**Kick-off: replacement base-axis servo motor for industrial robots**

Dealers and robot repair shops ask us for a servo motor, with pinion, holding brake and position feedback, for the base rotation of a mid-size robot. We expect 4,000 a year. Works cost should stay below 600 euros.

**Performance**
- 10 N m and 2.1 kW at 2,000 rpm; 30 N m peak; 4,500 rpm top speed.
- The inverter gives 400 V three-phase and at most 30 A peak.
- With power off, the motor holds 10 N m. The brake relay supplies 24 V ±10 % and 1.5 A.
- 20,000 hours at a mean of 1,500 rpm.

**The robot's side**
- Mounting face 130 mm square with a 98 mm bore; four M8 screws on a 145 mm circle, on the diagonals, put in from the motor's side.
- Pinion: module 2, 32 teeth, 20°, ISO 1328 grade 6, teeth 40 to 55 mm in front of the mounting face. The gearbox wall is 5 mm further on. The mesh loads the pinion with up to 1,000 N.
- Gearbox oil at up to 80 °C stands against the motor's front and must stay there.
- Behind the face is a covered, dry well, 145 mm square and 240 mm deep. Loose leads and plugs may lie outside that room.
- The controller reads a single-speed resolver (6 V, 5 kHz) and a DIN 44082 thermistor chain. The loom has a ten-way power and an eight-way signal connector.

**Other needs**
- At most 15 kg, so that one fitter can lift it.
- Surroundings up to 45 °C.
- Protective separation of the temperature circuit to EN 61800-5-1.
- A dealer can change the position feedback without opening the motor.

**Our means:** we wind, press, mill, turn, hob, grind round work, harden and paint. Suppliers offer plastic and rubber moulding, forgings, sheet metal, every usual kind of casting, extrusions, sintered parts, circuit boards, springs, plating and gear grinding.

# The design

## What the mesh does to the motor

The pitch radius is 32 mm, so 30 N m puts 30 / 0.032 = 938 N on the teeth, or 998 N with the 20° pressure angle. I use 1,000 N at mid-face, 47.5 mm in front of the mounting face. With bearing centres 11 and 175 mm behind that face, the front bearing carries 1,000 × 222.5 / 164 = 1,357 N and the rear one 357 N.

## Fitting everything into 240 mm

From the front: pinion, seal, bearing, winding, brake, bearing, resolver. The shaft ends 217 mm behind the mounting face.

| Choice | Taken | Alternative | Why it loses |
|---|---|---|---|
| Winding | One coil on each tooth; ends reach 9.5 mm past the core | Overlapping coils | With ends of about 30 mm, the motor grows to some 252 mm, even without a connection board |
| Brake | Inside, behind the winding | Behind the rear shield | Same length, plus a dust cover of its own |
| Pinion | Separate, pressed shank | One piece with the shaft | A 70 mm bar 272 mm long weighs 8.2 kg, mostly chips; the front bearing could not slide on |
| Pinion fixing | Press fit | Nut in front | An M20 nut and its washer need 7 mm; the gearbox leaves 5 |
| Frame | Extruded | Cast | M8 washers and core leave a 5 mm wall in the corners; 75 mm of 2° draft takes 2.6 of it |

The cost aim settles the separate pinion and the extruded frame.

## Torque from a 118 mm core

Twelve teeth face eight surface magnet poles. The bore is 70 mm and the core 80 mm long. Each phase has 4 × 36 = 144 turns. At an estimated 1.1 mWb a tooth this gives about 1.3 N m/A: 7.5 A at rated torque, and 25 A at peak, where the teeth begin to saturate. At 4,500 rpm the winding induces 144 × 0.0011 × 1,885 × 1.22 ≈ 365 V. Four more turns a coil would cut the current but induce 406 V.

Cogging repeats every 360 / 24 = 15°, so the magnets stand in two rows, turned 7.5° against each other. A 0.4 mm glass band holds them. Eight 25 g magnets at 4,500 rpm load it to about 14 MPa. The air gap is 0.6 mm over the band. The balance rings at the core's ends stand 0.1 mm proud of the band and guard it.

Copper loss at 7.5 A is 3 × 7.5² × 0.88 Ω = 149 W with a hot winding. It leaves through the shrunk core, the frame and the robot's face.

## Steel parts in a warm aluminium housing

The core is 0.2 mm larger than its 118 mm seat. At 120 °C aluminium has grown 0.135 mm more than steel, so about 0.065 mm of grip remains. A set screw in a notch clocks the core. Each bearing seat has an O-ring groove, which keeps the outer ring from creeping when the seat opens.

The rear 6204 locates the shaft, because it stands next to the resolver. Location at the front would spend about 0.2 mm of the resolver's 0.5 mm end float on thermal growth. The front 6206 floats on a wave washer. A second washer holds the rear outer ring on its shoulder and goes flat after 0.3 mm, which limits how far a pull on the pinion moves the shaft.

Even at constant peak load and 1,500 rpm, the 6206 lasts (19,500 / 1,357)³ × 10⁶ / 90,000 = 33,000 hours.

## A pinion held from inside the shaft

The 15 mm shank is 0.04 mm tight in the shaft's ground socket and holds about 120 N m by friction, four times the peak. A knurled 13 mm tip backs it up. The weakest section is the shank's 14.54 mm grinding relief: 24.5 N m of bending gives 82 MPa, and 30 N m of torque gives 50 MPa.

Fitting takes an estimated 25 kN. The shaft's last shoulder rests on an anvil, so this force passes no bearing.

## Keeping the oil in the gearbox

An FKM lip seal runs on a hardened 30 mm sleeve at 7.1 m/s at top speed. The sleeve is bonded on. A 3 mm O-ring seals the mounting face; the pockets of the housing screws lie outside it. Two more O-rings close the frame's joints.

## Holding with the power off

Six springs give 6 × 24.6 N/mm × 5.4 mm = 797 N on a disc with two linings of 35.8 mm effective radius. That holds 20 N m at a friction of 0.35, 16 at 0.28 and 12 at 0.21. The 24 W coil draws 1 A. Its hot pull, estimated at 1,200 N, has to be tested.

## Leads past the brake

A ring-shaped board joins the 24 coil ends. Three phase leads from the board and two thermistor leads from the end turns run in a moulded duct, through a channel in the brake and a rubber bush in the rear shield. Epoxy in the duct's nose takes any pull. The brake leads have a grommet, and the earth lead has a screw on bare metal. Thermistor beads and leads are insulated twice.

## Materials and processes at 4,000 a year

| Pieces | Material | Process | Effect on the shape |
|---|---|---|---|
| Front flange, rear shield | A356 | Gravity die-cast, machined | 2° draft outside, 3° in cores, 1 mm stock |
| Frame | 6063-T6 | Extruded, bored | One section; both seats bored in one holding |
| Shaft | 42CrMo4 | Turned, ground | Seats get smaller both ways from a 39 mm shoulder |
| Pinion | 16MnCr5 | Hobbed, hardened, ground | Centres at both ends; flanks ground outside |
| Seal sleeve | 16MnCr5 | Turned, hardened, ground | Plain ring |
| Laminations | M400-50A | Progressive die | 160 of each |
| Tooth insulators, wedges, duct | PPS-GF40 | Moulded | 0.6° draft on insulators and duct |
| Slot liners; labels | PET | Die-cut | Liners creased hot |
| Connection board | FR4 | Etched, drilled | Ring on posts |
| Balance rings | Brass C360 | Turned | Drilled to balance |
| Brake body | S235 | Turned, milled | Coil groove and spring pockets |
| Armature, counter plate | S235 | Laser-cut, ground | Flat outlines; no press tool |
| Friction disc | 6061-T6 | Turned, broached | Through spline |
| Brake hub | C45 | Turned, hobbed | Neck thinner than the spline's roots, so the hob runs out |
| Brake spacers | Stainless 303 | Turned | Length sets the gap |
| Brake springs | Spring steel | Coiled | Closed ends |
| Resolver clamps | S355 | Stamped | Flat |

Bearings, seals, resolver, magnets, linings, thermistors, plugs, bushes and fasteners are bought.

## Building and servicing it

1. Wind, connect and varnish the stator; drop it into the frame at 180 °C; screw on the front flange.
2. Build and balance the rotor. Add the brake, rear bearing, shield and nut.
3. Stand the rotor tail down and lower the frame over it on a mandrel. Stop 60 mm short to pass the leads through the bush, then close.
4. Press in the seal and the pinion.
5. Fit the resolver, turn it to zero and clamp it. Add earth lead and plugs.

The resolver sits outside the shield under three clamps, so it comes off with the motor closed.

## Check against the brief

| Target | Verdict |
|---|---|
| 10 / 30 N m, 2.1 kW, 30 A | To be tested; 7.5 / 25 A rms estimated. That peak crests at 35 A: if the buyer's 30 A is a crest value, each coil needs about 43 turns of thinner wire; these induce some 436 V at 4,500 rpm, so the inverter must then weaken the field at top speed |
| 4,500 rpm on 400 V | To be tested; 365 V induced |
| Robot's face, bore, screws, tooth sizes | Met: 130 mm square, 98 mm pilot, 9 mm holes on 145 mm, module 2, 32 teeth at 40 to 55 mm; M8 washers clear the frame by 0.5 mm |
| Gearbox wall 5 mm in front of the teeth | Met: nothing stands in front of them |
| Resolver, thermistor chain, ten- and eight-way connectors | Met in type and number of ways; the loom's connector make and pin order are needed to show that the plugs mate |
| Gear grade 6 | To be tested on ground pinions |
| 1,000 N on the pinion | Static strength met by calculation: bending and torsion make 119 MPa at the weakest section, against a core yield of about 590 MPa; fatigue beside the press fit to be tested |
| Well 145 × 240 mm | Met: 130 mm, 130.2 over the label, and 217 mm |
| 15 kg | Met: 13 kg |
| Hold 10 N m | Met by calculation: 12 N m at a friction of 0.21 |
| Brake supply | Current met, 1.1 of 1.5 A at 26.4 V; release at 21.6 V to be tested |
| 20,000 hours | Bearings met by calculation; grease and lip seal to be tested |
| Oil at 80 °C; 45 °C surroundings | To be tested |
| EN 61800-5-1 | To be tested |
| Feedback changed from outside | Met: three clamps and two set screws, all behind the closed shield |
| 600 euros | Not costed yet, which must precede release; served by the extruded frame, pressed pinion and laser-cut brake plates |

**Trade-offs I accept, and what they leave open**
- Only 35 V is left at top speed, so torque there is small; I have to ask the buyer how much the robot needs.
- The copper carries 8.5 A/mm² at rated load; the continuous rating depends on cooling through the robot's face. The winding's temperature with 80 °C oil behind that face is still to be calculated.
- The brake does not hold the 30 N m peak. It is expected to release only up to a 0.35 mm gap, which allows 0.15 mm of wear in all. How many emergency stops that lasts must be worked out once the robot's inertia is known.
- Pinion flanks depend on an outside grinder.
- Changing a pinion needs a thin-jawed puller, a press and the anvil.
- The bare rear relies on the robot's cover.

design.py (build123d, millimetres) builds the pieces and their assembly, and ends with product, the parts list, where each made piece names the folder of its shop programs. Its other words: bodies: what moves as one, the first standing still; joins: how the copies of a body hold; joints: a tree, each at 0 in the pose drawn; after: joints that move first; flexible: thin and springy; stops: copies that meet at the end of a range; springs: their two ends; cables: drawn only; order: each copy with the way it comes from, and how far; show: about six seconds of the product at work; stands: false if it is held, hung or bolted down; mounted: what a wall, door or bench holds; beside: lies by the product; part_of: the larger machine; in_place: wound, tied or threaded where it sits; yearly: how many are made in a year; spec: the ratings, loads, sizes and flows of such a product; drives: what moves each axis; tolerances: datums, sizes and fits that matter, by piece. Part 1 of 3:

FILE: design.py
"""Robot servo motor with pinion: a 130 mm permanent-magnet motor with holding brake and resolver.

Round pieces are drawn about their own Z, which becomes the motor's axis. Names that end in _X are stations
along that axis, from the mounting face toward the resolver. Angles about it: 0 the far side, 90 the top.
"""

import math

from build123d import *


# ---- Housing outline
SIDE = 130
LOBE = 42.5  # half the width of each flat side, to the wall of the corner recess
LOBE_R = 6
RECESS_D = 128  # floor of the four corner recesses, which clears the M8 fixing screws and their ISO 7089 washers
RECESS_R = 3
FRAME_X, SHIELD_X, BODY_X = 18, 168, 183
SEAM, REAR_SEAM = 0.4, 0.2  # chamfers that mark the two joints
DRAFT, CORE_DRAFT = 2, 3  # gravity die castings, outside and inside
CAST_STOCK, CAST_R = 1, 1.5
WALL, RIB = 4, 3
SCREW_ALONG, SCREW_OUT = LOBE - LOBE_R, SIDE / 2 - LOBE_R  # the housing screws stand in the middle of a lobe's round
FRONT_SCREWS = [(SCREW_OUT, SCREW_ALONG), (-SCREW_ALONG, SCREW_OUT), (-SCREW_OUT, -SCREW_ALONG), (SCREW_ALONG, -SCREW_OUT)]
REAR_SCREWS = [(SCREW_ALONG, SCREW_OUT), (-SCREW_ALONG, SCREW_OUT), (-SCREW_ALONG, -SCREW_OUT), (SCREW_ALONG, -SCREW_OUT)]
FRONT_M, REAR_M = 6, 5
HOUSING_SCREW_L, HOUSING_TAP, HOUSING_DRILL = 20, 13, 17
FRONT_DOWEL, REAR_DOWEL = (SCREW_OUT, -SCREW_ALONG), (-SCREW_OUT, SCREW_ALONG)  # they clock the two ends
DOWEL_D, DOWEL_L, DOWEL_HOLE = 4, 10, 6
DOWEL_TIGHT, DOWEL_PLAY = 0.02, 0.1
SPIGOT_D, SPIGOT_BORE, SPIGOT_L, SPIGOT_PLAY = 118, 110, 7, 0.08
GLAND_D, GLAND_W, GLAND_AT, JOINT_CORD = 115, 3, 2, 2  # groove for an O-ring 115 x 2 on each spigot
LEAD_IN = 0.5
RELIEF_W, RELIEF_H = 1.5, 0.25  # undercut beside a shoulder that something seats on
CLEARANCE = {3: 3.4, 4: 4.5, 5: 5.5, 6: 6.6, 8: 9}
PITCH = {3: 0.5, 4: 0.7, 5: 0.8, 6: 1}
TAP_DRILL = {3: 2.5, 4: 3.3, 5: 4.2, 6: 5}

# ---- Front flange
CORNER_D, CORNER_R, EAR_T = 160, 3, 14
FIXING_PCD, FIXING_M, FIXING_SINK = 145, 8, 1
PILOT_D, PILOT_H, NOSE_D, NOSE_H = 98, 10, 95, 5
FACE_GROOVE_D, FACE_GROOVE_W, FACE_GROOVE_H = 110, 4, 2.3  # ISO 3601 face seal for the loose O-ring
FACE_RING_BORE, FACE_RING_CORD = 104, 3
DISH_OUT, DISH_IN, DISH_H, DISH_TAPER = 76, 58, 4, 0.5  # cast ring recess in the pilot's face
SCREW_POCKET_W, SCREW_POCKET_H = 14.5, 10  # the width is that of the cast mouth
EDGE_BREAK = 0.3  # on the edges that a fitter's hand meets
SEAL_D, SEAL_OD, SEAL_W, SEAL_X = 30, 47, 7, -9.5  # DIN 3760 lip seal
SEAL_LIP_D = 40
FRONT_BOSS_D, FRONT_WEB_X, FRONT_WELL_IN, FRONT_WELL_OUT, FRONT_WELL_X, FRONT_RIBS, FRONT_RIB_X = 70, 6, 75, 89, -2, 8, 16

# ---- Bearings (ISO 15: bore, outside, width, inner ring's shoulder)
FRONT_BEARING, FRONT_BEARING_X, BALL_D, BALLS = (30, 62, 16, 40.4), 3, 9.5, 9  # 6206, floats
REAR_BEARING, REAR_BEARING_X = (20, 47, 14, 28.6), 168  # 6204, locates
SEAT_TIGHT, BORE_PLAY = 0.01, 0.02  # k5 on the shaft, H7 in the housing
CREEP_CORD, CREEP_W, CREEP_H = 1.5, 2, 1.25  # an O-ring in a groove of each seat centres the outer ring and keeps it from creeping when heat opens the aluminium
WAVE, WAVE_H, WAVE_PRESS = (61.6, 52.3, 0.7, 3), 2.8, 0.3  # outside, bore, strip and waves; its room; how far it is drawn into the ring that it preloads
REAR_WAVE, REAR_WAVE_H = (46.5, 40.5, 0.5, 4), 0.8  # holds the locating ring on its shoulder, whatever the ring's width; pressed flat, it stops the rotor within the resolver's end float
NUT_D, NUT_H, NUT_PITCH, NUT_SLOT, NUT_SLOT_H = 32, 6, 1, 4, 2  # KM4 on M20 x 1
NUT_FACE_D, TAB_WASHER_D, TAB_WASHER_T, TAB_W, TAB_DISH, TAB_SLOT_H = 26, 36, 1, 3.8, 25, 1.8  # MB4

# ---- Pinion and shaft
MODULE, TEETH, BACKLASH = 2, 32, 0.15  # ISO 1328 grade 6: the flanks are ground after hardening, true to the shank
PINION_X, PINION_W, PINION_HUB_D = -55, 15, 24
PULLER_D, PULLER_W = 21, 1  # step between hub and collar that a puller's jaws enter
CENTRE_D, VENT_D = 7, 4
SHANK_D, SHANK_L, SHANK_TIGHT = 15, 21, 0.04  # ground in a ground socket, it holds 120 N m by friction
KNURL_D, KNURL_L, KNURL_TIGHT = 13, 9, 0.08  # the hard tip has a straight knurl, DIN 82 RAA 0.8, which seats itself in the shaft
SOCKET_L, SOCKET_MOUTH = 33, 1
TIP_X, COLLAR_D, COLLAR_L, NECK_D = -24.5, 27, 5, 24
SLEEVE_X, SLEEVE_BORE, SLEEVE_PLAY = -11.5, 27.5, 0.04  # bonded, with room for the 0.02 that the pinion's shank swells the shaft
SHOULDER_D = 39
CORE_SEAT_D, CORE_TIGHT, CORE_TAB_W, CORE_TAB_H, CORE_KEYWAY_H = 35, 0.08, 6, 2.5, 2.8
HUB_X, HUB_SEAT_D, HUB_KEY = 117, 28, (8, 7, 18, 4, 3.3)  # DIN 6885: width, height, length, depth in shaft, in hub
CLIP_GROOVE_D, CLIP_GROOVE_W, CLIP_T, CLIP_B, CLIP_LUG = 26.6, 1.6, 1.5, 3.2, 4.7  # DIN 471 28 x 1.5
STUB_X, STUB_D, STUB_PLAY, END_X, FLAT_H, FLAT_L = 191, 12.5, 0.02, 217, 0.5, 6  # seat of the resolver's rotor
TAIL_CENTRE_H = 3.5  # 60 degree centre for grinding, and for the fixture that guides the rotor in

# ---- Stator
CORE_X, SHEET_T, SHEETS = 32, 0.5, 160
CORE_L = SHEET_T * SHEETS
SLOTS, STATOR_BORE, FRAME_BORE = 12, 70, 115
STATOR_TIGHT = 0.2  # shrink fit: 0.06 is left at 120 C, where it holds 800 N m, and it lasts to 168 C
LOCK_ANGLE, LOCK_M, LOCK_L, LOCK_AT, LOCK_PLAY = 270, 5, 8, 56.5, 0.2  # a set screw in a notch of the core clocks it
TOOTH_W, TOOTH_TIP, TOOTH_ROOT, SLOT_MOUTH = 11, 36.8, 51, 3.2  # tip and root are measured along the tooth, from the axis
PEG_AT, PEG_D, PEG_L, PEG_PLAY = 51.5, 2.5, 2.5, 0.15
CAP_BASE, CAP_H, CAP_IN_H, CAP_R, CAP_IN_T, CAP_OUT_T, CAP_IN_W, CAP_OUT_W, CAP_DRAFT = 4, 12.5, 10.5, 1, 1.5, 2, 16, 22, 0.6
POST_AT, POST_D, POST_H, POST_PLAY = TOOTH_ROOT + CAP_OUT_T / 2, 1.6, 2, 0.3  # a post on each cap locates the board
LINER_T, LINER_R, LINER_LIP, LINER_PROUD = 0.3, 0.3, 3, 3  # 3 mm of creepage from the winding to the core, at the slot's mouth and at its ends
WEDGE_T, WEDGE_W, WEDGE_WEB, WEDGE_EDGE, WEDGE_LEAD, WEDGE_PLAY = 0.8, 7.2, 1.5, 1.1, 2, 0.1
END_TURN, COIL_GAP, COIL_WIRE = 5.5, 2.4, 1.06  # COIL_GAP: the winding needle's way between two coils
COIL_END_AT, COIL_END_APART, COIL_END_PROUD = 49, 6, 1
BOARD_X, BOARD_T, BOARD_OD, BOARD_ID = CORE_X + CORE_L + CAP_H, 1.6, 110, 74
BOARD_NOTCH_AT, BOARD_NOTCH_W = 53, 4.5  # the thermistors' leads pass here
COIL_HOLE, LEAD_HOLE = 1.5, 1.8
PTC, PTC_AT, PTC_TEETH = (3.5, 7, 2.5), 45, (2, 6, 1)  # one bead in each of the phases U, V and W

# ---- Lead duct: it carries the stator's leads past the brake and through the rear shield, along the top far corner
EXIT_ANGLE, DUCT_AT, DUCT_X = 45, 48, BOARD_X + BOARD_T
DUCT_D, DUCT_WALL, DUCT_FOOT_D, DUCT_FLARE, DUCT_DRAFT, DUCT_WINDOW, DUCT_SEAL_L = 9.2, 1, 12.6, 9, 0.6, 4, 8
FIN_AT, FIN_ANGLE, FIN_T, FIN_PLAY, FIN_PEG_D, FIN_PEG_PLAY = 7.5, 50, 1.8, 0.3, 1.4, 0.2
FIN_ROOT_R = DUCT_WALL / 2
DUCT_HOLE, DUCT_BOSS_D, BUSH_L, BUSH_OD, BUSH_SQUEEZE = 13, 19, 8, 17, 0.3

# ---- Rotor
POLES, SKEW = 8, 7.5
MAGNET_SEAT, MAGNET_W, MAGNET_T, MAGNET_EDGE, MAGNET_PLAY = 29, 21.5, 5, 1.5, 0.3
RIDGE_D, BAND_T = 63.6, 0.4
BALANCE_D, BALANCE_T, BALANCE_EDGE, BALANCE_TIGHT = 69, 4, 1, 0.08  # a ring at each end of the core, which grips the shaft even when hot; it stands proud of the band, and guards it
BALANCE_AT, BALANCE_HOLE, BALANCE_DEPTH, BALANCE_APART = 28, 4, 2, 20  # the holes that a rotor of nominal sizes needs

# ---- Brake
BRAKE_X, BRAKE_L, BRAKE_D, BRAKE_BORE, BRAKE_PCD = 143, 22, 104, 40, 92
BRAKE_COIL_IN, BRAKE_COIL_OUT, BRAKE_COIL_H, BRAKE_COIL_SUNK, POTTING = 58, 80, 16, 0.5, 0.3
BRAKE_LEAD_D, BRAKE_LEAD_AT, BRAKE_LEAD_ANGLE = 5, 36.5, 22
NOSE_BORE, NOSE_LIP_H, NOSE_LIP_PLAY = 36, 0.6, 0.3
AIR_GAP, ARMATURE_T, DISC_T, PLATE_T = 0.2, 4.8, 5, 3.8
ARMATURE_X = BRAKE_X - AIR_GAP - ARMATURE_T
DISC_X = ARMATURE_X - DISC_T
PLATE_X = DISC_X - PLATE_T
DISC_D, PLATE_D, PLATE_BORE, PLATE_EAR_D = 82, 82, 55, 14
LINING_BORE, LINING_T, LINING_PLAY, LINING_WEAR = 60, 1, 0.2, 0.5
SPLINE_MODULE, SPLINE_TEETH, SPLINE_PLAY, SPLINE_ROOT, SPLINE_LEAD_IN = 1.5, 32, 0.25, 1.05, 1
HUB_L, HUB_NECK_D, HUB_SPLINE_L, HUB_PLAY = 20, 42, 7, 0.02
SPRINGS, SPRING_ANGLE, SPRING_D, SPRING_WIRE, SPRING_COILS, SPRING_FREE = 6, 15, 7.5, 1.4, 7, 21.6  # 133 N each
SPRING_POCKET_D, SPRING_POCKET_H = 8, 16
SPACER_ANGLE, SPACER_D, SPACER_PLAY, SPACER_M, SPACER_SCREW_L, SPACER_SINK, SPACER_EDGE = 105, 8, 0.5, 4, 20, 9, 0.3
MOUNT_ANGLE, MOUNT_M, MOUNT_SCREW_L, MOUNT_BOSS_D, MOUNT_SINK_D, MOUNT_SINK_H = 90, 5, 20, 13, 10, 6
BRAKE_TAP, BRAKE_DRILL = 10.5, 14
BRAKE_DOWEL_ANGLE = 180
CHANNEL_AT, CHANNEL_R = 50, 8  # room for the lead duct

# ---- Rear shield and resolver
SHIELD_EDGE_R, NOTCH_W, NOTCH_H = 1.5, 15, 5.5
REAR_BOSS_D, REAR_LIP_D, REAR_LIP_T, NUT_ROOM_D = 58, 41, 3, 47
RESOLVER_X, RESOLVER_L, RESOLVER_D = 190, 24, 48
RESOLVER_RIM_D, RESOLVER_RIM_L, RESOLVER_BORE, RESOLVER_ROTOR_D, RESOLVER_HUB_D = 52, 5, 29, 28.4, 22  # size 21 resolver
RESOLVER_LEAD_AT, RESOLVER_LEAD_ANGLE, SET_SCREW_AT, SET_SCREW_M, SET_SCREW_L = 11, 290, 2.5, 3, 4
RESOLVER_BOSS_D, LEDGE_D, LEDGE_H = 60, 66, 0.5  # each clamp spans from a ledge to the rim, clear of the boss between
CLAMP_AT, CLAMP_W, CLAMP_T, CLAMP_PLAY, CLAMP_LUG_D, CLAMP_M, CLAMP_SCREW_L = 30, 11, 2.5, 0.3, 10, 3, 8
GROMMET_HOLE, GROMMET_APART, GROMMET_OD, GROMMET_F, GROMMET_BARB, GLUE_LINE = 7, 2.2, 9.5, 2, 0.6, 0.02  # for the brake's two leads
EARTH_AT, EARTH_BOSS_D, EARTH_BOSS_H, EARTH_M, EARTH_SCREW_L = 45, 11, 2, 4, 8
LUG_D, LUG_T, LUG_NECK, BARREL_D, BARREL_L = 8.5, 0.8, 7, 4, 4.8  # DIN 46234 ring terminal
LOCK_WASHERS = {4: (4.1, 7, 1.2), 6: (6.1, 9.9, 1.6)}  # DIN 7980

# ---- Plugs, leads and labels
PLUG_L, PLUG_W, PLUG_H, PLUG_SHROUD, PLUG_WALL, PLUG_PITCH, PLUG_WAYS = 31, 15, 21, 5, 1.2, 5.5, 5
PLUG_AT, PLUG_TURN = (199, 45, 141), (40, 17, -80)
CAVITY_D, CONTACT_D, CONTACT_L = 4, 2.8, 13
SIGNAL_PLUG, SIGNAL_PITCH, SIGNAL_PLUG_AT = (15, 9, 14), 3, (201, 38, 26)
POWER_WIRE, BRAKE_WIRE, SIGNAL_WIRE, PTC_WIRE = 2.6, 1.6, 1.1, 1.4
FILM_T, FILM_R = 0.2, 0.5
DATA_LABEL, DATA_LABEL_R, DATA_LABEL_X = (33, 52), 3, 37
HEAT_LABEL, HEAT_BACKING, HEAT_LABEL_AT = (36, 62), (39, 77), (17, -113)
SHOCK_LABEL, SHOCK_LABEL_AT, LABEL_TURN = (25, 43), (54.5, -97.5), 2
RESOLVER_LABEL_W, RESOLVER_LABEL_X, RESOLVER_LABEL_ANGLE, RESOLVER_LABEL_ARC = 14, 198, 108, 120
TAG, TAG_TURN, TAG_AT = (13, 10), 20, 0.7  # TAG_AT: how far along the rise of the nearest brake lead
LOOSE_RING_AT = (134, -124)

UP = (Align.CENTER, Align.CENTER, Align.MIN)
DOWN = (Align.CENTER, Align.CENTER, Align.MAX)


def polar(radius, angle):
    return radius * math.cos(math.radians(angle)), radius * math.sin(math.radians(angle))


def turned(point, angle):
    (c, s), (x, y) = polar(1, angle), point
    return x * c - y * s, x * s + y * c


def circle_of(radius, count, first=0):
    return [polar(radius, first + 360 / count * k) for k in range(count)]


def tan(angle):
    return math.tan(math.radians(angle))


def off_axis(vertex):
    return round(math.hypot(vertex.X, vertex.Y), 2)


def chamfered(corners):
    """The points (diameter, z) of a turned profile from its corners: (diameter, z), or (diameter, z, chamfer)."""
    points = []
    for before, (d, z, *size), after in zip(corners[-1:] + corners[:-1], corners, corners[1:] + corners[:1]):
        ways = [Vector((p[0] - d) / 2, p[1] - z).normalized() * size[0] for p in (before, after)] if size else [Vector()]
        points += [(d + 2 * way.X, z + way.Y) for way in ways]
    return points


def half_section(corners):
    return Plane.XZ * Face(Wire.make_polygon([(d / 2, z) for d, z in chamfered(corners)]))


def rounded_polygon(corners):
    with BuildSketch() as shape:
        Polygon(*[c[:2] for c in corners], align=None)
        for x, y, *radius in corners:
            if radius:
                fillet(shape.vertices().sort_by_distance((x, y, 0))[0], radius[0])
    return shape.sketch


def relief(d, shoulder, way, deeper=-1):
    """Section of the undercut on a seat that runs from its shoulder in the way given; deeper is 1 in a bore."""
    floor, mouth = d + deeper * 2 * RELIEF_H, d - deeper * 0.2
    return half_section([(mouth, shoulder), (floor, shoulder), (floor, shoulder + way * RELIEF_W), (mouth, shoulder + way * RELIEF_W)])


def creep_groove(bearing, face):
    """Section of the O-ring's groove in the middle of a bearing's seat."""
    seat, start = bearing[1] + BORE_PLAY, face + (bearing[2] - CREEP_W) / 2
    return half_section([(seat - 1, start), (seat + 2 * CREEP_H, start), (seat + 2 * CREEP_H, start + CREEP_W), (seat - 1, start + CREEP_W)])


def lobed_outline():
    """Section of the frame: a square with its four corners recessed."""
    with BuildSketch() as recess:
        with Locations((LOBE, LOBE)):
            Rectangle(SIDE / 2, SIDE / 2, align=Align.MIN)
        Circle(RECESS_D / 2, mode=Mode.SUBTRACT)
    with BuildSketch() as outline:
        Rectangle(SIDE, SIDE)
        with PolarLocations(0, 4):
            add(recess.sketch, mode=Mode.SUBTRACT)
        fillet(outline.vertices().group_by(off_axis)[-1], LOBE_R)
        fillet(outline.vertices().group_by(off_axis)[0], RECESS_R)
    return outline.sketch


def open_slot(width, centre, way):
    """A round-ended slot about a screw, open in the direction given."""
    with BuildSketch() as slot:
        with Locations(Pos(*centre) * Rot(0, 0, way) * Pos(width, 0)):
            SlotCenterToCenter(2 * width, width)
    return slot.sketch


def gear_outline(module, teeth, thinner, tip=1, root=1.25):
    """An involute wheel of 20 degrees, with a tooth on X; thinner is the backlash taken off each tooth."""
    pitch_r = module * teeth / 2
    base_r, tip_r, root_r = pitch_r * math.cos(math.radians(20)), pitch_r + tip * module, pitch_r - root * module
    involute = lambda r: math.degrees(math.tan(a := math.acos(base_r / r)) - a)
    half = lambda r: 90 / teeth - math.degrees(thinner / 2 / pitch_r) + involute(pitch_r) - involute(r)
    foot_r = max(base_r, root_r + 0.25 * module)
    flank = [(foot_r + (tip_r - foot_r) * k / 4, half(foot_r + (tip_r - foot_r) * k / 4)) for k in range(5)]
    heel = min(half(foot_r) + math.degrees(0.22 * module / root_r), 176 / teeth)
    edges = []
    for k in range(teeth):
        at = lambda r, a: Vector(*polar(r, 360 / teeth * k + a))
        for way in (-1, 1):
            edges.append(side := Edge.make_spline([at(r, way * a) for r, a in flank]))
            edges.append(Edge.make_tangent_arc(side @ 0, -(side % 0), at(root_r, way * heel)))
        edges.append(Edge.make_three_point_arc(at(tip_r, -half(tip_r)), at(tip_r, 0), at(tip_r, half(tip_r))))
        edges.append(Edge.make_three_point_arc(at(root_r, heel), at(root_r, 180 / teeth), at(root_r, 360 / teeth - heel)))
    return Face(Wire(edges))


def drilled(d, depth):
    """Section of a blind hole that runs down from z = 0 and ends in the drill's point."""
    return half_section([(0, 0), (d, 0), (d, -depth), (0, -depth - 0.3 * d)])


def blind_hole(d, depth):
    with BuildPart() as hole:
        revolve(drilled(d, depth), Axis.Z)
    return hole.part


def tapped_hole(m, thread, depth):
    with BuildPart() as hole:
        revolve(drilled(TAP_DRILL[m], depth), Axis.Z)
        Cylinder(m / 2, thread, align=DOWN)
    return hole.part


def from_below(points, z):
    return [Pos(x, y, z) * Rot(180, 0, 0) for x, y in points]


def from_above(points, z):
    return [Pos(x, y, z) for x, y in points]


def radial(angle, radius, z):
    """A place on a round face, with its Z outward."""
    return Rot(0, 0, angle) * Pos(radius, 0, z) * Rot(0, 90, 0)


def spigot_corners(face, way):
    """Outside of a spigot with its O-ring groove, from the joint face to the tip."""
    d, z = SPIGOT_D - SPIGOT_PLAY, lambda along: face + way * along
    return [(d, face), (d, z(GLAND_AT)), (GLAND_D, z(GLAND_AT)), (GLAND_D, z(GLAND_AT + GLAND_W)), (d, z(GLAND_AT + GLAND_W)), (d, z(SPIGOT_L), LEAD_IN)]


# ---------------------------------------------------------------- housing


def bays(inside, outside, top, floor, ribs):
    """The cores between a boss and the wall round it. Each rib is (angle, width, the radius of its round inner end)."""
    with BuildPart() as cores:
        with BuildSketch(Plane.XY.offset(top)) as plan:
            Circle(outside / 2)
            Circle(inside / 2, mode=Mode.SUBTRACT)
            for angle, width, start in ribs:
                with Locations(Rot(0, 0, angle)):
                    SlotCenterPoint((outside / 2, 0), (start, 0), width, mode=Mode.SUBTRACT)
            fillet([v for v in plan.vertices() if is_corner(v, plan.edges())], CAST_R + 1)
        extrude(amount=floor - top, dir=(0, 0, 1), taper=CORE_DRAFT)
        fillet(cores.edges().filter_by_position(Axis.Z, floor - 0.01, floor + 0.01), CAST_R)
    return cores.part


def is_corner(vertex, edges):
    first, second = [edge % end for edge in edges for end in (0, 1) if (edge @ end - Vector(vertex)).length < 0.001]
    return first.cross(second).length > 0.01


def ear_outline():
    """The flange's square with its clipped corners, at the back of the ears."""
    with BuildSketch() as ears:
        Rectangle(SIDE, SIDE)
        Circle(CORNER_D / 2, mode=Mode.INTERSECT)
        fillet(ears.vertices(), CORNER_R)
    return ears.sketch


def flange_casting():
    """The front flange as it leaves the die, which parts at the back of the ears. z = 0 is the mounting face."""
    s, front, back = CAST_STOCK, -PILOT_H - CAST_STOCK, FRAME_X + SPIGOT_L + CAST_STOCK
    out, core = 2 * tan(DRAFT), 2 * tan(CORE_DRAFT)  # growth of a diameter for each mm of depth
    seat_x, boss_x = FRONT_BEARING_X - WAVE_H + s, FRONT_BEARING_X + FRONT_BEARING[2]
    dish_x = DISH_H - PILOT_H
    with BuildPart() as casting:
        extrude(Pos(0, 0, EAR_T) * ear_outline(), -EAR_T - s, taper=DRAFT)
        extrude(Pos(0, 0, EAR_T) * lobed_outline(), FRAME_X + s - EAR_T, taper=DRAFT)
        pilot, nose, spigot = PILOT_D + 2 * s, NOSE_D + 2 * s, SPIGOT_D + 2 * s
        revolve(half_section([(0, front), (nose, front), (nose + out * NOSE_H, front + NOSE_H), (pilot, front + NOSE_H), (pilot + out * NOSE_H, -s - 1), (pilot + 2.5, -s), (0, -s)]), Axis.Z)
        revolve(half_section([(0, FRAME_X), (spigot + out * SPIGOT_L, FRAME_X), (spigot, back), (0, back)]), Axis.Z)
        # Room for the end turns, and ribbed bays round the bearing's boss
        room = [(SPIGOT_BORE, back), (SPIGOT_BORE - core * (back - FRONT_RIB_X), FRONT_RIB_X, 1), (FRONT_BOSS_D + 6, FRONT_RIB_X), (FRONT_BOSS_D - 2, boss_x)]
        revolve(half_section([(0, back), *room, (0, boss_x)]), Axis.Z, mode=Mode.SUBTRACT)
        ribs = lambda width: [(360 / FRONT_RIBS * k, width, FRONT_BOSS_D / 4) for k in range(FRONT_RIBS)]
        add(bays(FRONT_BOSS_D, SPIGOT_BORE - 3, boss_x, FRONT_WEB_X, ribs(RIB)), mode=Mode.SUBTRACT)
        add(bays(FRONT_WELL_IN, FRONT_WELL_OUT, FRONT_WEB_X, FRONT_WELL_X, ribs(RIB + FRONT_WELL_IN - FRONT_BOSS_D)), mode=Mode.SUBTRACT)
        # The cored bore ends under a cap, on which the middle riser stands
        seat, lip, cap = FRONT_BEARING[1] - 2 * s, SEAL_LIP_D - 2 * s, front + WALL
        bore = [(0, cap), (lip - core * (seat_x - cap), cap, CAST_R), (lip, seat_x), (seat - core * (boss_x - seat_x), seat_x, CAST_R), (seat, boss_x), (0, boss_x)]
        revolve(half_section(bore), Axis.Z, mode=Mode.SUBTRACT)
        revolve(Plane.XZ * rounded_polygon([(DISH_IN / 2, front), (DISH_OUT / 2, front), (DISH_OUT / 2 - DISH_TAPER, dish_x, CAST_R), (DISH_IN / 2 + DISH_TAPER, dish_x, CAST_R)]), Axis.Z, mode=Mode.SUBTRACT)
        for k, at in enumerate(FRONT_SCREWS):
            extrude(Pos(0, 0, -s) * open_slot(SCREW_POCKET_W, at, 90 * k), SCREW_POCKET_H + s, taper=CORE_DRAFT, mode=Mode.SUBTRACT)
    return casting.part


def flange_front_corners():
    """The turned front of the flange, from the seal's shoulder out to the mounting face."""
    return [(SEAL_LIP_D, SEAL_X + SEAL_W), (SEAL_OD, SEAL_X + SEAL_W), (SEAL_OD, -PILOT_H, LEAD_IN), (NOSE_D, -PILOT_H, LEAD_IN), (NOSE_D, NOSE_H - PILOT_H), (PILOT_D, NOSE_H - PILOT_H, 1), (PILOT_D, 0)]


# Both diameters and the face of each ring recess in the flange's front. The dish's walls lean, so facing narrows its mouth
DISH_FACED = 2 * DISH_TAPER * CAST_STOCK / (DISH_H + CAST_STOCK)
RING_MOUTHS = {"O-ring groove": (FACE_GROOVE_D - 2 * FACE_GROOVE_W, FACE_GROOVE_D, 0), "dish": (DISH_IN + DISH_FACED, DISH_OUT - DISH_FACED, -PILOT_H)}


def ear_chamfers():
    """What is cut off the parting line behind the four ears."""
    with BuildPart() as waste:
        with BuildSketch(Plane.XY.offset(EAR_T)):
            Rectangle(CORNER_D, CORNER_D)
            with PolarLocations(0, 2, angular_range=180):
                Rectangle(CORNER_D, 2 * LOBE, mode=Mode.SUBTRACT)
        extrude(amount=-EDGE_BREAK)
        extrude(Pos(0, 0, EAR_T - EDGE_BREAK) * ear_outline(), EDGE_BREAK, taper=45, mode=Mode.SUBTRACT)
    return waste.part


def make_front_flange():
    seat_x, boss_x, far = FRONT_BEARING_X - WAVE_H, FRONT_BEARING_X + FRONT_BEARING[2], CORNER_D + 10
    seat, tip = FRONT_BEARING[1] + BORE_PLAY, FRAME_X + SPIGOT_L
    with BuildPart() as flange:
        add(flange_casting())
        finished = flange_front_corners() + [(far, 0), (far, FRAME_X), *spigot_corners(FRAME_X, 1), (seat + 4, tip), (seat + 4, boss_x), (seat, boss_x, LEAD_IN), (seat, seat_x), (SEAL_LIP_D, seat_x)]
        revolve(half_section(finished), Axis.Z, mode=Mode.INTERSECT)
        revolve(creep_groove(FRONT_BEARING, FRONT_BEARING_X), Axis.Z, mode=Mode.SUBTRACT)
        with BuildSketch():
            Circle(FACE_GROOVE_D / 2)
            Circle(FACE_GROOVE_D / 2 - FACE_GROOVE_W, mode=Mode.SUBTRACT)
        extrude(amount=FACE_GROOVE_H, mode=Mode.SUBTRACT)
        with Locations(circle_of(FIXING_PCD / 2, 4, 45)):
            Cylinder(CLEARANCE[FIXING_M] / 2, EAR_T, align=UP, mode=Mode.SUBTRACT)
            Cone(CLEARANCE[FIXING_M] / 2 + FIXING_SINK, CLEARANCE[FIXING_M] / 2, FIXING_SINK, align=UP, mode=Mode.SUBTRACT)
        with Locations(FRONT_SCREWS):
            Cylinder(CLEARANCE[FRONT_M] / 2, FRAME_X, align=UP, mode=Mode.SUBTRACT)
        with Locations(from_above([FRONT_DOWEL], FRAME_X)):
            add(blind_hole(DOWEL_D + DOWEL_PLAY, DOWEL_HOLE), mode=Mode.SUBTRACT)
        # The lips of groove and dish, the rims of both turned faces, the backs of the fixing holes and the ears are broken
        for inside, outside, face in RING_MOUTHS.values():
            wider, floor = 2 * EDGE_BREAK, face + 2 * EDGE_BREAK
            revolve(half_section([(inside - wider, face), (outside + wider, face), (outside - wider, floor), (inside + wider, floor)]), Axis.Z, mode=Mode.SUBTRACT)
        level = lambda z: flange.faces().filter_by(Plane.XY).filter_by_position(Axis.Z, z - 0.01, z + 0.01).sort_by(SortBy.AREA)
        for z in (0, FRAME_X):
            chamfer(level(z)[-1].outer_wire().edges(), EDGE_BREAK)
        chamfer([edge for ear in level(EAR_T) for edge in ear.inner_wires()[0].edges()], EDGE_BREAK)
        add(ear_chamfers(), mode=Mode.SUBTRACT)
    return flange.part


# Stations of the frame, from its joint to the front flange
FRAME_L = SHIELD_X - FRAME_X
FRAME_SHOULDER = CORE_X + CORE_L - FRAME_X
FRAME_COUNTERBORE = FRAME_L - SPIGOT_L - 1
FRAME_LOCK = FRAME_SHOULDER - CORE_L / 2


def frame_mouth(face, way):
    """The shallow lead-in that lets a spigot's O-ring pass."""
    return [(SPIGOT_D + 1.2, face), (SPIGOT_D, face + way * 1.2)]


def make_frame():
    with BuildPart() as frame:
        extrude(lobed_outline(), FRAME_L)
        chamfer(frame.faces().sort_by(Axis.Z)[0].edges(), SEAM)
        chamfer(frame.faces().sort_by(Axis.Z)[-1].edges(), REAR_SEAM)
        # The stator is shrunk in from the front, down to the shoulder. Both seats are bored from that end, in one holding
        steps = [(SPIGOT_D, FRAME_SHOULDER), (FRAME_BORE, FRAME_SHOULDER), (FRAME_BORE, FRAME_COUNTERBORE), (SPIGOT_D, FRAME_COUNTERBORE)]
        revolve(half_section([(0, 0), *frame_mouth(0, 1), *steps, *frame_mouth(FRAME_L, -1)[::-1], (0, FRAME_L)]), Axis.Z, mode=Mode.SUBTRACT)
        revolve(relief(SPIGOT_D, FRAME_SHOULDER, -1, 1), Axis.Z, mode=Mode.SUBTRACT)
        with Locations(from_below(FRONT_SCREWS, 0)):
            add(tapped_hole(FRONT_M, HOUSING_TAP, HOUSING_DRILL), mode=Mode.SUBTRACT)
        with Locations(from_above(REAR_SCREWS, FRAME_L)):
            add(tapped_hole(REAR_M, HOUSING_TAP, HOUSING_DRILL), mode=Mode.SUBTRACT)
        with Locations(from_below([FRONT_DOWEL], 0) + from_above([REAR_DOWEL], FRAME_L)):
            add(blind_hole(DOWEL_D - DOWEL_TIGHT, DOWEL_HOLE), mode=Mode.SUBTRACT)
        with Locations(radial(LOCK_ANGLE, LOCK_AT, FRAME_LOCK)):
            Cylinder(LOCK_M / 2, SIDE / 2, align=UP, mode=Mode.SUBTRACT)
    return frame.part


# Stations of the rear shield, from its joint face
SHIELD_L = BODY_X - SHIELD_X
SHIELD_PADS = BRAKE_X + BRAKE_L - SHIELD_X
SHIELD_LIP = REAR_BEARING_X + REAR_BEARING[2] - SHIELD_X
SHIELD_SEAT = RESOLVER_X - SHIELD_X
SHIELD_TOP = SHIELD_SEAT + RESOLVER_RIM_L
MOUNT_SCREWS = circle_of(BRAKE_PCD / 2, 3, MOUNT_ANGLE)
CLAMP_SCREWS = circle_of(CLAMP_AT, 3, MOUNT_ANGLE)
BRAKE_DOWEL = polar(BRAKE_PCD / 2, BRAKE_DOWEL_ANGLE)
BRAKE_LEAD = polar(BRAKE_LEAD_AT, BRAKE_LEAD_ANGLE)
DUCT = polar(DUCT_AT, EXIT_ANGLE)


def shield_casting():
    """The rear shield as it leaves the die, which parts at the joint face's stock. z = 0 is the joint face."""
    s, out, core = CAST_STOCK, 2 * tan(DRAFT), 2 * tan(CORE_DRAFT)
    tip, pads, floor, top = -SPIGOT_L - s, SHIELD_PADS - s, SHIELD_L - WALL, SHIELD_TOP + s
    with BuildPart() as casting:
        extrude(Pos(0, 0, -s) * lobed_outline(), SHIELD_L + s, taper=DRAFT)
        fillet(casting.faces().sort_by(Axis.Z)[-1].edges(), SHIELD_EDGE_R)
        for at in REAR_SCREWS:
            extrude(Pos(0, 0, SHIELD_L) * open_slot(NOTCH_W, at, math.copysign(90, at[1])), -NOTCH_H, taper=CORE_DRAFT, mode=Mode.SUBTRACT)
        spigot = SPIGOT_D + 2 * s
        revolve(half_section([(0, tip), (spigot, tip), (spigot + out * SPIGOT_L, -s), (0, -s)]), Axis.Z)
        # Ribs, and bosses for the brake's screws, its dowel, the earth screw and the lead duct
        room = SPIGOT_BORE - 2 * s
        revolve(half_section([(0, tip), (room, tip), (room - core * (pads - tip), pads), (0, pads)]), Axis.Z, mode=Mode.SUBTRACT)
        ribs = [(MOUNT_ANGLE + 120 * k, RIB, 0) for k in range(3)] + [(MOUNT_ANGLE + 120 * k, MOUNT_BOSS_D, BRAKE_PCD / 2) for k in range(3)]
        ribs += [(angle, RIB, 0) for angle in (MOUNT_ANGLE + 60, MOUNT_ANGLE + 180)] + [(BRAKE_DOWEL_ANGLE, 2 * DOWEL_D, BRAKE_PCD / 2), (0, 2 * EARTH_M, EARTH_AT), (EXIT_ANGLE, DUCT_BOSS_D, DUCT_AT)]
        add(bays(REAR_BOSS_D, room - 1, pads, floor, ribs), mode=Mode.SUBTRACT)
        with Locations((EARTH_AT, 0, SHIELD_L)):
            Cone(EARTH_BOSS_D / 2 + 0.2, EARTH_BOSS_D / 2, EARTH_BOSS_H + s, align=UP)
        with BuildSketch(Plane.XY.offset(SHIELD_L)) as boss:  # the resolver's seat
            Circle(RESOLVER_BOSS_D / 2 + 0.4)
            with Locations(CLAMP_SCREWS):
                Circle(CLAMP_LUG_D / 2 + 0.4)
            fillet(boss.vertices().filter_by(lambda v: off_axis(v) < CLAMP_AT and v.Y), 2)
        extrude(amount=top - SHIELD_L, taper=DRAFT)
        # The cored bore ends under a cap, on which the middle riser stands
        seat, lip, lip_x, cap = REAR_BEARING[1] - 2 * s, REAR_LIP_D - 2 * s, SHIELD_LIP - s, top - WALL
        bore = [(0, pads), (seat, pads), (seat - core * (lip_x - pads), lip_x, 1), (lip, lip_x), (lip - core * (cap - lip_x), cap, CAST_R), (0, cap)]
        revolve(half_section(bore), Axis.Z, mode=Mode.SUBTRACT)
        with Locations(from_above(MOUNT_SCREWS, SHIELD_L)):
            Cone(MOUNT_SINK_D / 2, MOUNT_SINK_D / 2 + 0.4, MOUNT_SINK_H, align=DOWN, mode=Mode.SUBTRACT)
        with Locations(from_above([BRAKE_LEAD], SHIELD_L)):
            Cone(GROMMET_HOLE / 2, GROMMET_HOLE / 2 + 0.25, WALL, align=DOWN, mode=Mode.SUBTRACT)
        cored = DUCT_HOLE - 2 * s
        waist = cored - out * (floor - pads)
        add(Pos(*DUCT) * Solid.revolve(half_section([(0, pads), (cored, pads), (waist, floor), (waist + core * WALL, SHIELD_L), (0, SHIELD_L)]), 360, Axis.Z), mode=Mode.SUBTRACT)
    return casting.part


def make_rear_shield():
    seat, rim, far = REAR_BEARING[1] + BORE_PLAY, RESOLVER_RIM_D + BORE_PLAY, CORNER_D
    with BuildPart() as shield:
        add(shield_casting())
        finished = [(far, SHIELD_TOP), (far, 0), *spigot_corners(0, -1), (SPIGOT_BORE, -SPIGOT_L), (SPIGOT_BORE, SHIELD_PADS), (seat, SHIELD_PADS, LEAD_IN), (seat, SHIELD_LIP)]
        finished += [(REAR_LIP_D, SHIELD_LIP), (REAR_LIP_D, SHIELD_LIP + REAR_LIP_T), (NUT_ROOM_D, SHIELD_LIP + REAR_LIP_T), (NUT_ROOM_D, SHIELD_SEAT), (rim, SHIELD_SEAT)]
        finished += [(rim, SHIELD_TOP - LEDGE_H, LEAD_IN), (LEDGE_D, SHIELD_TOP - LEDGE_H), (LEDGE_D, SHIELD_TOP)]
        revolve(half_section(finished), Axis.Z, mode=Mode.INTERSECT)
        revolve(creep_groove(REAR_BEARING, REAR_BEARING_X - SHIELD_X), Axis.Z, mode=Mode.SUBTRACT)
        with Locations(from_above([DUCT], SHIELD_L)):
            CounterSinkHole(DUCT_HOLE / 2, DUCT_HOLE / 2 + LEAD_IN, SHIELD_L - SHIELD_PADS, counter_sink_angle=90)
        with Locations(from_above(REAR_SCREWS, 0)):
            Cylinder(CLEARANCE[REAR_M] / 2, SHIELD_L, align=UP, mode=Mode.SUBTRACT)
        with Locations(from_above(MOUNT_SCREWS, SHIELD_PADS)):
            Cylinder(CLEARANCE[MOUNT_M] / 2, SHIELD_L - SHIELD_PADS, align=UP, mode=Mode.SUBTRACT)
        with Locations(from_below([REAR_DOWEL], 0) + from_below([BRAKE_DOWEL], SHIELD_PADS)):
            add(blind_hole(DOWEL_D + DOWEL_PLAY, DOWEL_HOLE), mode=Mode.SUBTRACT)
        with Locations(from_above(CLAMP_SCREWS, SHIELD_TOP)):
            add(tapped_hole(CLAMP_M, CLAMP_SCREW_L, CLAMP_SCREW_L + 2), mode=Mode.SUBTRACT)
        with Locations((EARTH_AT, 0, SHIELD_L + EARTH_BOSS_H)):
            Cylinder(EARTH_BOSS_D / 2 + 0.3, 2 * CAST_STOCK, align=UP, mode=Mode.SUBTRACT)  # bare metal under the earth terminal
            add(tapped_hole(EARTH_M, EARTH_SCREW_L, EARTH_SCREW_L + 3), mode=Mode.SUBTRACT)
    return shield.part


# ---------------------------------------------------------------- shaft and pinion

NUT_X = REAR_BEARING_X + REAR_BEARING[2]
CLIP_X = HUB_X + HUB_L
SHOULDER_X = CORE_X - BALANCE_T
SOCKET_STEP_X = TIP_X + SHANK_L + RELIEF_W

# The shaft's ground seats: diameter, shoulder, and the end from which the part slides on
SEATS = [
    (SLEEVE_BORE - SLEEVE_PLAY, FRONT_BEARING_X, SLEEVE_X),
    (FRONT_BEARING[0] + SEAT_TIGHT, FRONT_BEARING_X + FRONT_BEARING[2], FRONT_BEARING_X),
    (CORE_SEAT_D + CORE_TIGHT, SHOULDER_X, HUB_X),
    (HUB_SEAT_D - HUB_PLAY, HUB_X, REAR_BEARING_X),
    (REAR_BEARING[0] + SEAT_TIGHT, REAR_BEARING_X, NUT_X),
    (STUB_D - STUB_PLAY, STUB_X, END_X),
]


def shaft_corners():
    """Outside of the shaft from the pinion's end, in stations."""
    (sleeve, front, core, hub, rear, stub), abut = [seat[0] for seat in SEATS], SEATS[1][1]
    nose = [(COLLAR_D, TIP_X, LEAD_IN), (COLLAR_D, TIP_X + COLLAR_L), (NECK_D, TIP_X + COLLAR_L), (NECK_D, SLEEVE_X), (sleeve, SLEEVE_X, 0.3), (sleeve, FRONT_BEARING_X)]
    middle = [(front, FRONT_BEARING_X, 0.3), (front, abut), (SHOULDER_D, abut, LEAD_IN), (SHOULDER_D, SHOULDER_X), (core, SHOULDER_X), (core, HUB_X, 1), (hub, HUB_X)]
    tail = [(hub, REAR_BEARING_X, LEAD_IN), (rear, REAR_BEARING_X), (rear, NUT_X), (REAR_BEARING[0], NUT_X), (REAR_BEARING[0], STUB_X, 0.8), (stub, STUB_X), (stub, END_X, LEAD_IN)]
    return nose + middle + tail


def make_shaft():
    """z = 0 is the plane of the mounting face. The hub's keyway lies on -Y, where it offsets the others on +Y."""
    socket = [(0, TIP_X + SOCKET_L + 0.3 * KNURL_D), (KNURL_D, TIP_X + SOCKET_L), (KNURL_D, SOCKET_STEP_X, LEAD_IN), (SHANK_D, SOCKET_STEP_X), (SHANK_D, TIP_X, SOCKET_MOUTH)]
    centre = [(2 * TAIL_CENTRE_H * tan(30), END_X), (0, END_X - TAIL_CENTRE_H)]
    top = lambda height, way=1: Plane((0, way * height, 0), (0, 0, 1), (0, way, 0))
    with BuildPart() as shaft:
        revolve(half_section(socket + shaft_corners() + centre), Axis.Z)
        for d, shoulder, end in SEATS:
            revolve(relief(d, shoulder, math.copysign(1, end - shoulder)), Axis.Z, mode=Mode.SUBTRACT)
        revolve(relief(SHANK_D, SOCKET_STEP_X, -1, 1), Axis.Z, mode=Mode.SUBTRACT)
        with BuildSketch(Plane.XY.offset(CLIP_X)):
            Circle(HUB_SEAT_D)
            Circle(CLIP_GROOVE_D / 2, mode=Mode.SUBTRACT)
        extrude(amount=CLIP_GROOVE_W, mode=Mode.SUBTRACT)
        with BuildSketch(top(CORE_SEAT_D / 2 - CORE_KEYWAY_H)):  # for the tabs of the rotor's laminations
            SlotCenterPoint(((CORE_X + HUB_X) / 2, 0), (CORE_X, 0), CORE_TAB_W)
        extrude(amount=CORE_SEAT_D, mode=Mode.SUBTRACT)
        with BuildSketch(top(HUB_SEAT_D / 2 - HUB_KEY[3], -1)):
            with Locations((HUB_X + HUB_L / 2, 0)):
                SlotOverall(HUB_KEY[2], HUB_KEY[0])
        extrude(amount=HUB_SEAT_D, mode=Mode.SUBTRACT)
        with BuildSketch(top(REAR_BEARING[0] / 2 - TAB_SLOT_H)):  # for the tab washer
            SlotCenterPoint(((NUT_X + STUB_X) / 2, 0), (NUT_X, 0), NUT_SLOT)
        extrude(amount=HUB_SEAT_D, mode=Mode.SUBTRACT)
        with Locations((0, STUB_D / 2 - FLAT_H, END_X)):  # a set screw of the resolver bears here
            Box(STUB_D, STUB_D, FLAT_L, align=(Align.CENTER, Align.MIN, Align.MAX), mode=Mode.SUBTRACT)
    return shaft.part


def pinion_corners():
    """Outside of the pinion's blank from its outer face, in stations."""
    tip, back, shank, knurl, step = MODULE * (TEETH + 2), PINION_X + PINION_W, SHANK_D + SHANK_TIGHT, KNURL_D + KNURL_TIGHT, TIP_X + SHANK_L
    hub = [(PINION_HUB_D + 2, back), (PINION_HUB_D, back + 1), (PINION_HUB_D, TIP_X - PULLER_W), (PULLER_D, TIP_X - PULLER_W), (PULLER_D, TIP_X)]
    return [(tip, PINION_X, LEAD_IN), (tip, back, LEAD_IN), *hub, (shank, TIP_X), (shank, step, LEAD_IN), (knurl, step), (knurl, step + KNURL_L, 1)]


def make_pinion():
    """z = 0 is the plane of the mounting face. The hole through it vents the shaft's socket, and takes the grinder's centres."""
    end, cone = TIP_X + SHANK_L + KNURL_L, (CENTRE_D - VENT_D) / 2 / tan(30)
    vent = [(CENTRE_D, end), (VENT_D, end - cone), (VENT_D, PINION_X + cone), (CENTRE_D, PINION_X)]
    with BuildPart() as pinion:
        extrude(Pos(0, 0, PINION_X) * gear_outline(MODULE, TEETH, BACKLASH), PINION_W, dir=(0, 0, 1))
        with Locations((0, 0, PINION_X)):
            Cylinder(PINION_HUB_D, end - PINION_X, align=UP)
        blank = [(d + 0.02 * (d > 2 * PINION_HUB_D), *rest) for d, *rest in pinion_corners()]
        revolve(half_section(vent + blank), Axis.Z, mode=Mode.INTERSECT)
        revolve(relief(SHANK_D + SHANK_TIGHT, TIP_X, 1), Axis.Z, mode=Mode.SUBTRACT)
    return pinion.part


def sleeve_corners():
    length = FRONT_BEARING_X - SLEEVE_X
    return [(SLEEVE_BORE, 0), (SEAL_D - 1.2, 0), (SEAL_D, 1.5), (SEAL_D, length), (SLEEVE_BORE, length, 0.3)]


def make_seal_sleeve():
    with BuildPart() as sleeve:
        revolve(half_section(sleeve_corners()), Axis.Z)
    return sleeve.part


# ---------------------------------------------------------------- stator

HALF_SLOT = 180 / SLOTS


def slot_corners():
    """One slot of the stator, about X, from its mouth round to its mouth: (x, y) or (x, y, radius)."""
    lip = TOOTH_TIP * tan(HALF_SLOT) - SLOT_MOUTH / 2 / math.cos(math.radians(HALF_SLOT))
    beside_tooth = [(TOOTH_TIP, lip, 0.3), (TOOTH_TIP, TOOTH_W / 2, 0.5), (TOOTH_ROOT, TOOTH_W / 2, 0.5)]
    half = [(STATOR_BORE / 2 - 2, -SLOT_MOUTH / 2)] + [(*turned(p[:2], -HALF_SLOT), p[2]) for p in beside_tooth]
    return half + [(TOOTH_ROOT / math.cos(math.radians(HALF_SLOT)), 0)] + [(x, -y, *r) for x, y, *r in half[::-1]]


def notch_corners():
    """The notch for the lock screw, about X; it also lines the sheets up in the stack."""
    half, rim = (LOCK_M + LOCK_PLAY) / 2, SPIGOT_D / 2 + 0.4
    return [(rim, -half), (rim, half), (LOCK_AT, half, 0.5), (LOCK_AT, -half, 0.5)]


def make_stator_lamination():
    slot, notch = rounded_polygon(slot_corners()), rounded_polygon(notch_corners())
    with BuildPart() as lamination:
        with BuildSketch():
            Circle((SPIGOT_D + STATOR_TIGHT) / 2)
            Circle(STATOR_BORE / 2, mode=Mode.SUBTRACT)
            with PolarLocations(0, SLOTS, HALF_SLOT):
                add(slot, mode=Mode.SUBTRACT)
            with PolarLocations(PEG_AT, SLOTS):
                Circle(PEG_D / 2, mode=Mode.SUBTRACT)
            add(notch, rotation=LOCK_ANGLE, mode=Mode.SUBTRACT)
        extrude(amount=SHEET_T)
    return lamination.part


def make_tooth_insulator():
    """Caps the end of a tooth, which lies along X. z = 0 is the end of the core; the origin is the peg."""
    tip, root = TOOTH_TIP - PEG_AT, TOOTH_ROOT - PEG_AT
    with BuildPart() as cap:
        with BuildSketch(Plane.YZ.offset(tip - CAP_IN_T / 2)) as saddle:
            Rectangle(TOOTH_W, CAP_BASE, align=(Align.CENTER, Align.MIN))
            fillet(saddle.vertices().group_by(Axis.Y)[-1], CAP_R)
        extrude(amount=root - tip + CAP_IN_T)
        for middle, thick, wide, high in ((tip - CAP_IN_T / 2, CAP_IN_T, CAP_IN_W, CAP_IN_H), (root + CAP_OUT_T / 2, CAP_OUT_T, CAP_OUT_W, CAP_H)):
            with BuildSketch():
                with Locations((middle, 0)):
                    RectangleRounded(thick, wide, 0.5)
            extrude(amount=high, taper=CAP_DRAFT)
        fillet(cap.edges().filter_by(Axis.Y).filter_by_position(Axis.Z, CAP_BASE, CAP_BASE + 0.01), 0.5)
        Cylinder((PEG_D - PEG_PLAY) / 2, PEG_L, align=DOWN)
        with Locations((POST_AT - PEG_AT, 0, CAP_H)):
            Cylinder(POST_D / 2, POST_H, align=UP)
        ends = cap.faces().sort_by(Axis.Z)
        chamfer(ends[0].edges() + ends[-1].edges(), 0.3)
    return cap.part


def liner_corners():
    """The outer face of a slot liner, which lies on the slot's wall."""
    half = [turned(p, -HALF_SLOT) for p in [(TOOTH_TIP, TOOTH_W / 2 + LINER_LIP), (TOOTH_TIP, TOOTH_W / 2), (TOOTH_ROOT, TOOTH_W / 2)]]
    return half + [(TOOTH_ROOT / math.cos(math.radians(HALF_SLOT)), 0)] + [(x, -y) for x, y in half[::-1]]


def make_slot_liner():
    """Folded film in the slot about X. The origin is on the motor's axis."""
    with BuildPart() as liner:
        with BuildSketch():
            with BuildLine() as wall:
                FilletPolyline(*liner_corners(), radius=LINER_R + LINER_T)
                offset(wall.line, LINER_T, side=Side.LEFT)
            make_face()
        extrude(amount=CORE_L + 2 * LINER_PROUD, dir=(0, 0, 1))
    return liner.part


def wedge_height(along, across):
    """Distance from the axis, along the middle of a slot, of a face that lies square to the tooth beside it."""
    return along / math.cos(math.radians(HALF_SLOT)) - abs(across) * tan(HALF_SLOT)


WEDGE_SEAT = TOOTH_TIP + LINER_T
WEDGE_UNDERSIDE = [(y, wedge_height(WEDGE_SEAT, y)) for y in (-WEDGE_W / 2, 0, WEDGE_W / 2)]

def make_slot_wedge():
    """Its head overlaps both lips of the liner and shuts the slot; its web parts the two phases. It lies along X, with Z outward from the motor's axis."""
    length, edge = CORE_L + 2 * LINER_PROUD, wedge_height(TOOTH_ROOT - LINER_T, WEDGE_EDGE / 2) - WEDGE_PLAY
    back = [(y, wedge_height(WEDGE_SEAT + WEDGE_T, y)) for y in (WEDGE_W / 2, WEDGE_WEB / 2)] + [(WEDGE_EDGE / 2, edge)]
    with BuildPart() as wedge:
        with BuildSketch(Plane.YZ):
            Polygon(*WEDGE_UNDERSIDE, *back, *[(-y, z) for y, z in back[::-1]], align=None)
        extrude(amount=length / 2, both=True)
        with BuildSketch(Plane.XZ):  # both ends are led in
            with Locations((0, WEDGE_UNDERSIDE[0][1])):
                Trapezoid(length, edge - WEDGE_UNDERSIDE[0][1], 90 - math.degrees(math.atan2(WEDGE_LEAD, edge - WEDGE_SEAT)), align=(Align.CENTER, Align.MIN))
        extrude(amount=WEDGE_W, both=True, mode=Mode.INTERSECT)
    return wedge.part


def make_coil():
    """The winding of the tooth along X, with its two ends. The origin is on the motor's axis, at the middle of the core."""
    first, last, window = WEDGE_SEAT + WEDGE_T, TOOTH_ROOT - LINER_T - 0.2, CORE_L + 2 * CAP_BASE
    with BuildPart() as coil:
        for along in (first, last):
            with BuildSketch(Plane.YZ.offset(along)):
                RectangleRounded(2 * along * tan(HALF_SLOT) - COIL_GAP, window + 2 * END_TURN, END_TURN + CAP_R)
        loft(ruled=True)
        with BuildSketch(Plane.YZ):
            RectangleRounded(TOOTH_W + 2 * LINER_T, window, CAP_R)
        extrude(amount=TOOTH_ROOT, mode=Mode.SUBTRACT)
        end = COIL_END_AT + (COIL_HOLE - COIL_WIRE) / 2 - GLUE_LINE  # the ends spring outward in the board's holes
        with Locations(from_above([(end, -COIL_END_APART / 2), (end, COIL_END_APART / 2)], window / 2 + 1)):
            Cylinder(COIL_WIRE / 2, CAP_H - CAP_BASE - 1 + BOARD_T + COIL_END_PROUD, align=UP)
    return coil.part


COIL_ENDS = [turned((COIL_END_AT, way * COIL_END_APART / 2), 360 / SLOTS * k) for k in range(SLOTS) for way in (-1, 1)]
PHASE_PADS = {"U": turned((50.5, 3), EXIT_ANGLE), "V": turned((45, 0), EXIT_ANGLE), "W": turned((50.5, -3), EXIT_ANGLE)}
FIN_PEGS = [polar(FIN_AT, way * FIN_ANGLE) for way in (-1, 1)]
DUCT_PEGS = [turned((DUCT_AT + x, y), EXIT_ANGLE) for x, y in FIN_PEGS]


def make_connection_board():
    with BuildPart() as board:
        with BuildSketch():
            Circle(BOARD_OD / 2)
            Circle(BOARD_ID / 2, mode=Mode.SUBTRACT)
            add(open_slot(BOARD_NOTCH_W, polar(BOARD_NOTCH_AT + BOARD_NOTCH_W / 2, EXIT_ANGLE), EXIT_ANGLE), mode=Mode.SUBTRACT)
            with Locations(COIL_ENDS):
                Circle(COIL_HOLE / 2, mode=Mode.SUBTRACT)
            with Locations(*PHASE_PADS.values()):
                Circle(LEAD_HOLE / 2, mode=Mode.SUBTRACT)
            with PolarLocations(POST_AT, SLOTS):
                Circle((POST_D + POST_PLAY) / 2, mode=Mode.SUBTRACT)
            with Locations(DUCT_PEGS):
                Circle((FIN_PEG_D + FIN_PEG_PLAY) / 2, mode=Mode.SUBTRACT)
        extrude(amount=BOARD_T)
    return board.part


DUCT_L = BODY_X + GROMMET_F - DUCT_X


def duct_corners():
    """Outside of the lead duct, from its foot on the board to its nose."""
    return [(DUCT_FOOT_D, 0), (DUCT_D + 2 * tan(DUCT_DRAFT) * (DUCT_L - DUCT_FLARE), DUCT_FLARE), (DUCT_D, DUCT_L, 0.4)]


def make_lead_duct():
    """The foot covers the phase leads' solder joints, and its window on +X lets the thermistors' leads in.
    Two fins stiffen it, peg it to the board, and stop on the rear shield when the leads are pulled."""
    with BuildPart() as duct:
        with BuildSketch():
            for peg in FIN_PEGS:
                SlotCenterPoint((peg[0] / 2, peg[1] / 2), peg, FIN_T)
        extrude(amount=SHIELD_X + SHIELD_PADS - FIN_PLAY - DUCT_X, taper=DUCT_DRAFT)
        revolve(half_section([(0, 0), *duct_corners(), (0, DUCT_L)]), Axis.Z)
        fillet(duct.edges(Select.NEW).filter_by(lambda edge: edge.center().Z > FIN_ROOT_R), FIN_ROOT_R)
        revolve(half_section([(0, 0), *[(d - 2 * DUCT_WALL, z) for d, z, *_ in duct_corners()], (0, DUCT_L)]), Axis.Z, mode=Mode.SUBTRACT)
        with BuildSketch(Plane.YZ):
            Trapezoid(DUCT_WINDOW + 1, DUCT_FLARE - 1, 90 - CORE_DRAFT, align=(Align.CENTER, Align.MIN))
        extrude(amount=DUCT_FOOT_D, mode=Mode.SUBTRACT)
        with Locations(FIN_PEGS):
            Cylinder(FIN_PEG_D / 2, BOARD_T, align=DOWN)
        chamfer(duct.edges().group_by(Axis.Z)[0], 0.3)
    return duct.part


def make_thermistor():
    """A bead in two shrunk sleeves, one over the other."""
    with BuildPart() as bead:
        Box(*PTC, align=UP)
        fillet(bead.edges().filter_by(Axis.Y), 0.9)
    return bead.part


# ---------------------------------------------------------------- rotor


def make_rotor_lamination():
    """The poles stand half the skew off the tab, so the second row is the same piece turned over."""
    with BuildPart() as lamination:
        with BuildSketch():
            Circle(RIDGE_D / 2)
            with PolarLocations(MAGNET_SEAT, POLES, SKEW / 2):
                Rectangle(MAGNET_T, MAGNET_W + MAGNET_PLAY, align=(Align.MIN, Align.CENTER), mode=Mode.SUBTRACT)
            Circle(CORE_SEAT_D / 2, mode=Mode.SUBTRACT)
            with Locations((0, CORE_SEAT_D / 2)):
                RectangleRounded(CORE_TAB_W - 0.1, 2 * CORE_TAB_H, 0.5)
        extrude(amount=SHEET_T)
    return lamination.part


def make_magnet():
    """Thickest in the middle, for a near-sine field. It lies on the plane x = 0."""
    with BuildPart() as magnet:
        with BuildSketch():
            with BuildLine():
                Polyline((MAGNET_EDGE, -MAGNET_W / 2), (0, -MAGNET_W / 2), (0, MAGNET_W / 2), (MAGNET_EDGE, MAGNET_W / 2))
                ThreePointArc((MAGNET_EDGE, MAGNET_W / 2), (MAGNET_T, 0), (MAGNET_EDGE, -MAGNET_W / 2))
            make_face()
        extrude(amount=CORE_L / 2, dir=(0, 0, 1))
    return magnet.part


def tube(outside, inside, length):
    with BuildPart() as ring:
        with BuildSketch():
            Circle(outside / 2)
            Circle(inside / 2, mode=Mode.SUBTRACT)
        extrude(amount=length)
    return ring.part


def make_magnet_band():
    return tube(2 * (MAGNET_SEAT + MAGNET_T + BAND_T), 2 * (MAGNET_SEAT + MAGNET_T), CORE_L)


BALANCE_HOLES = [polar(BALANCE_AT, 270 + way * BALANCE_APART / 2) for way in (-1, 1)]


def make_balance_ring():
    """z = 0 lies on the core. The rotor is balanced to G2.5 by drilling both rings; the holes on -Y offset the keyways."""
    bore = CORE_SEAT_D + CORE_TIGHT - BALANCE_TIGHT
    with BuildPart() as ring:
        revolve(half_section([(bore, 0, LEAD_IN), (BALANCE_D, 0), (BALANCE_D, BALANCE_T, BALANCE_EDGE), (bore, BALANCE_T, LEAD_IN)]), Axis.Z)
        with Locations(from_above(BALANCE_HOLES, BALANCE_T)):
            add(blind_hole(BALANCE_HOLE, BALANCE_DEPTH), mode=Mode.SUBTRACT)
    return ring.part


# ---------------------------------------------------------------- brake

SPRING_POCKETS = circle_of(BRAKE_PCD / 2, SPRINGS, SPRING_ANGLE)
SPACERS = circle_of(BRAKE_PCD / 2, 3, SPACER_ANGLE)
CHANNEL = polar(CHANNEL_AT, EXIT_ANGLE)
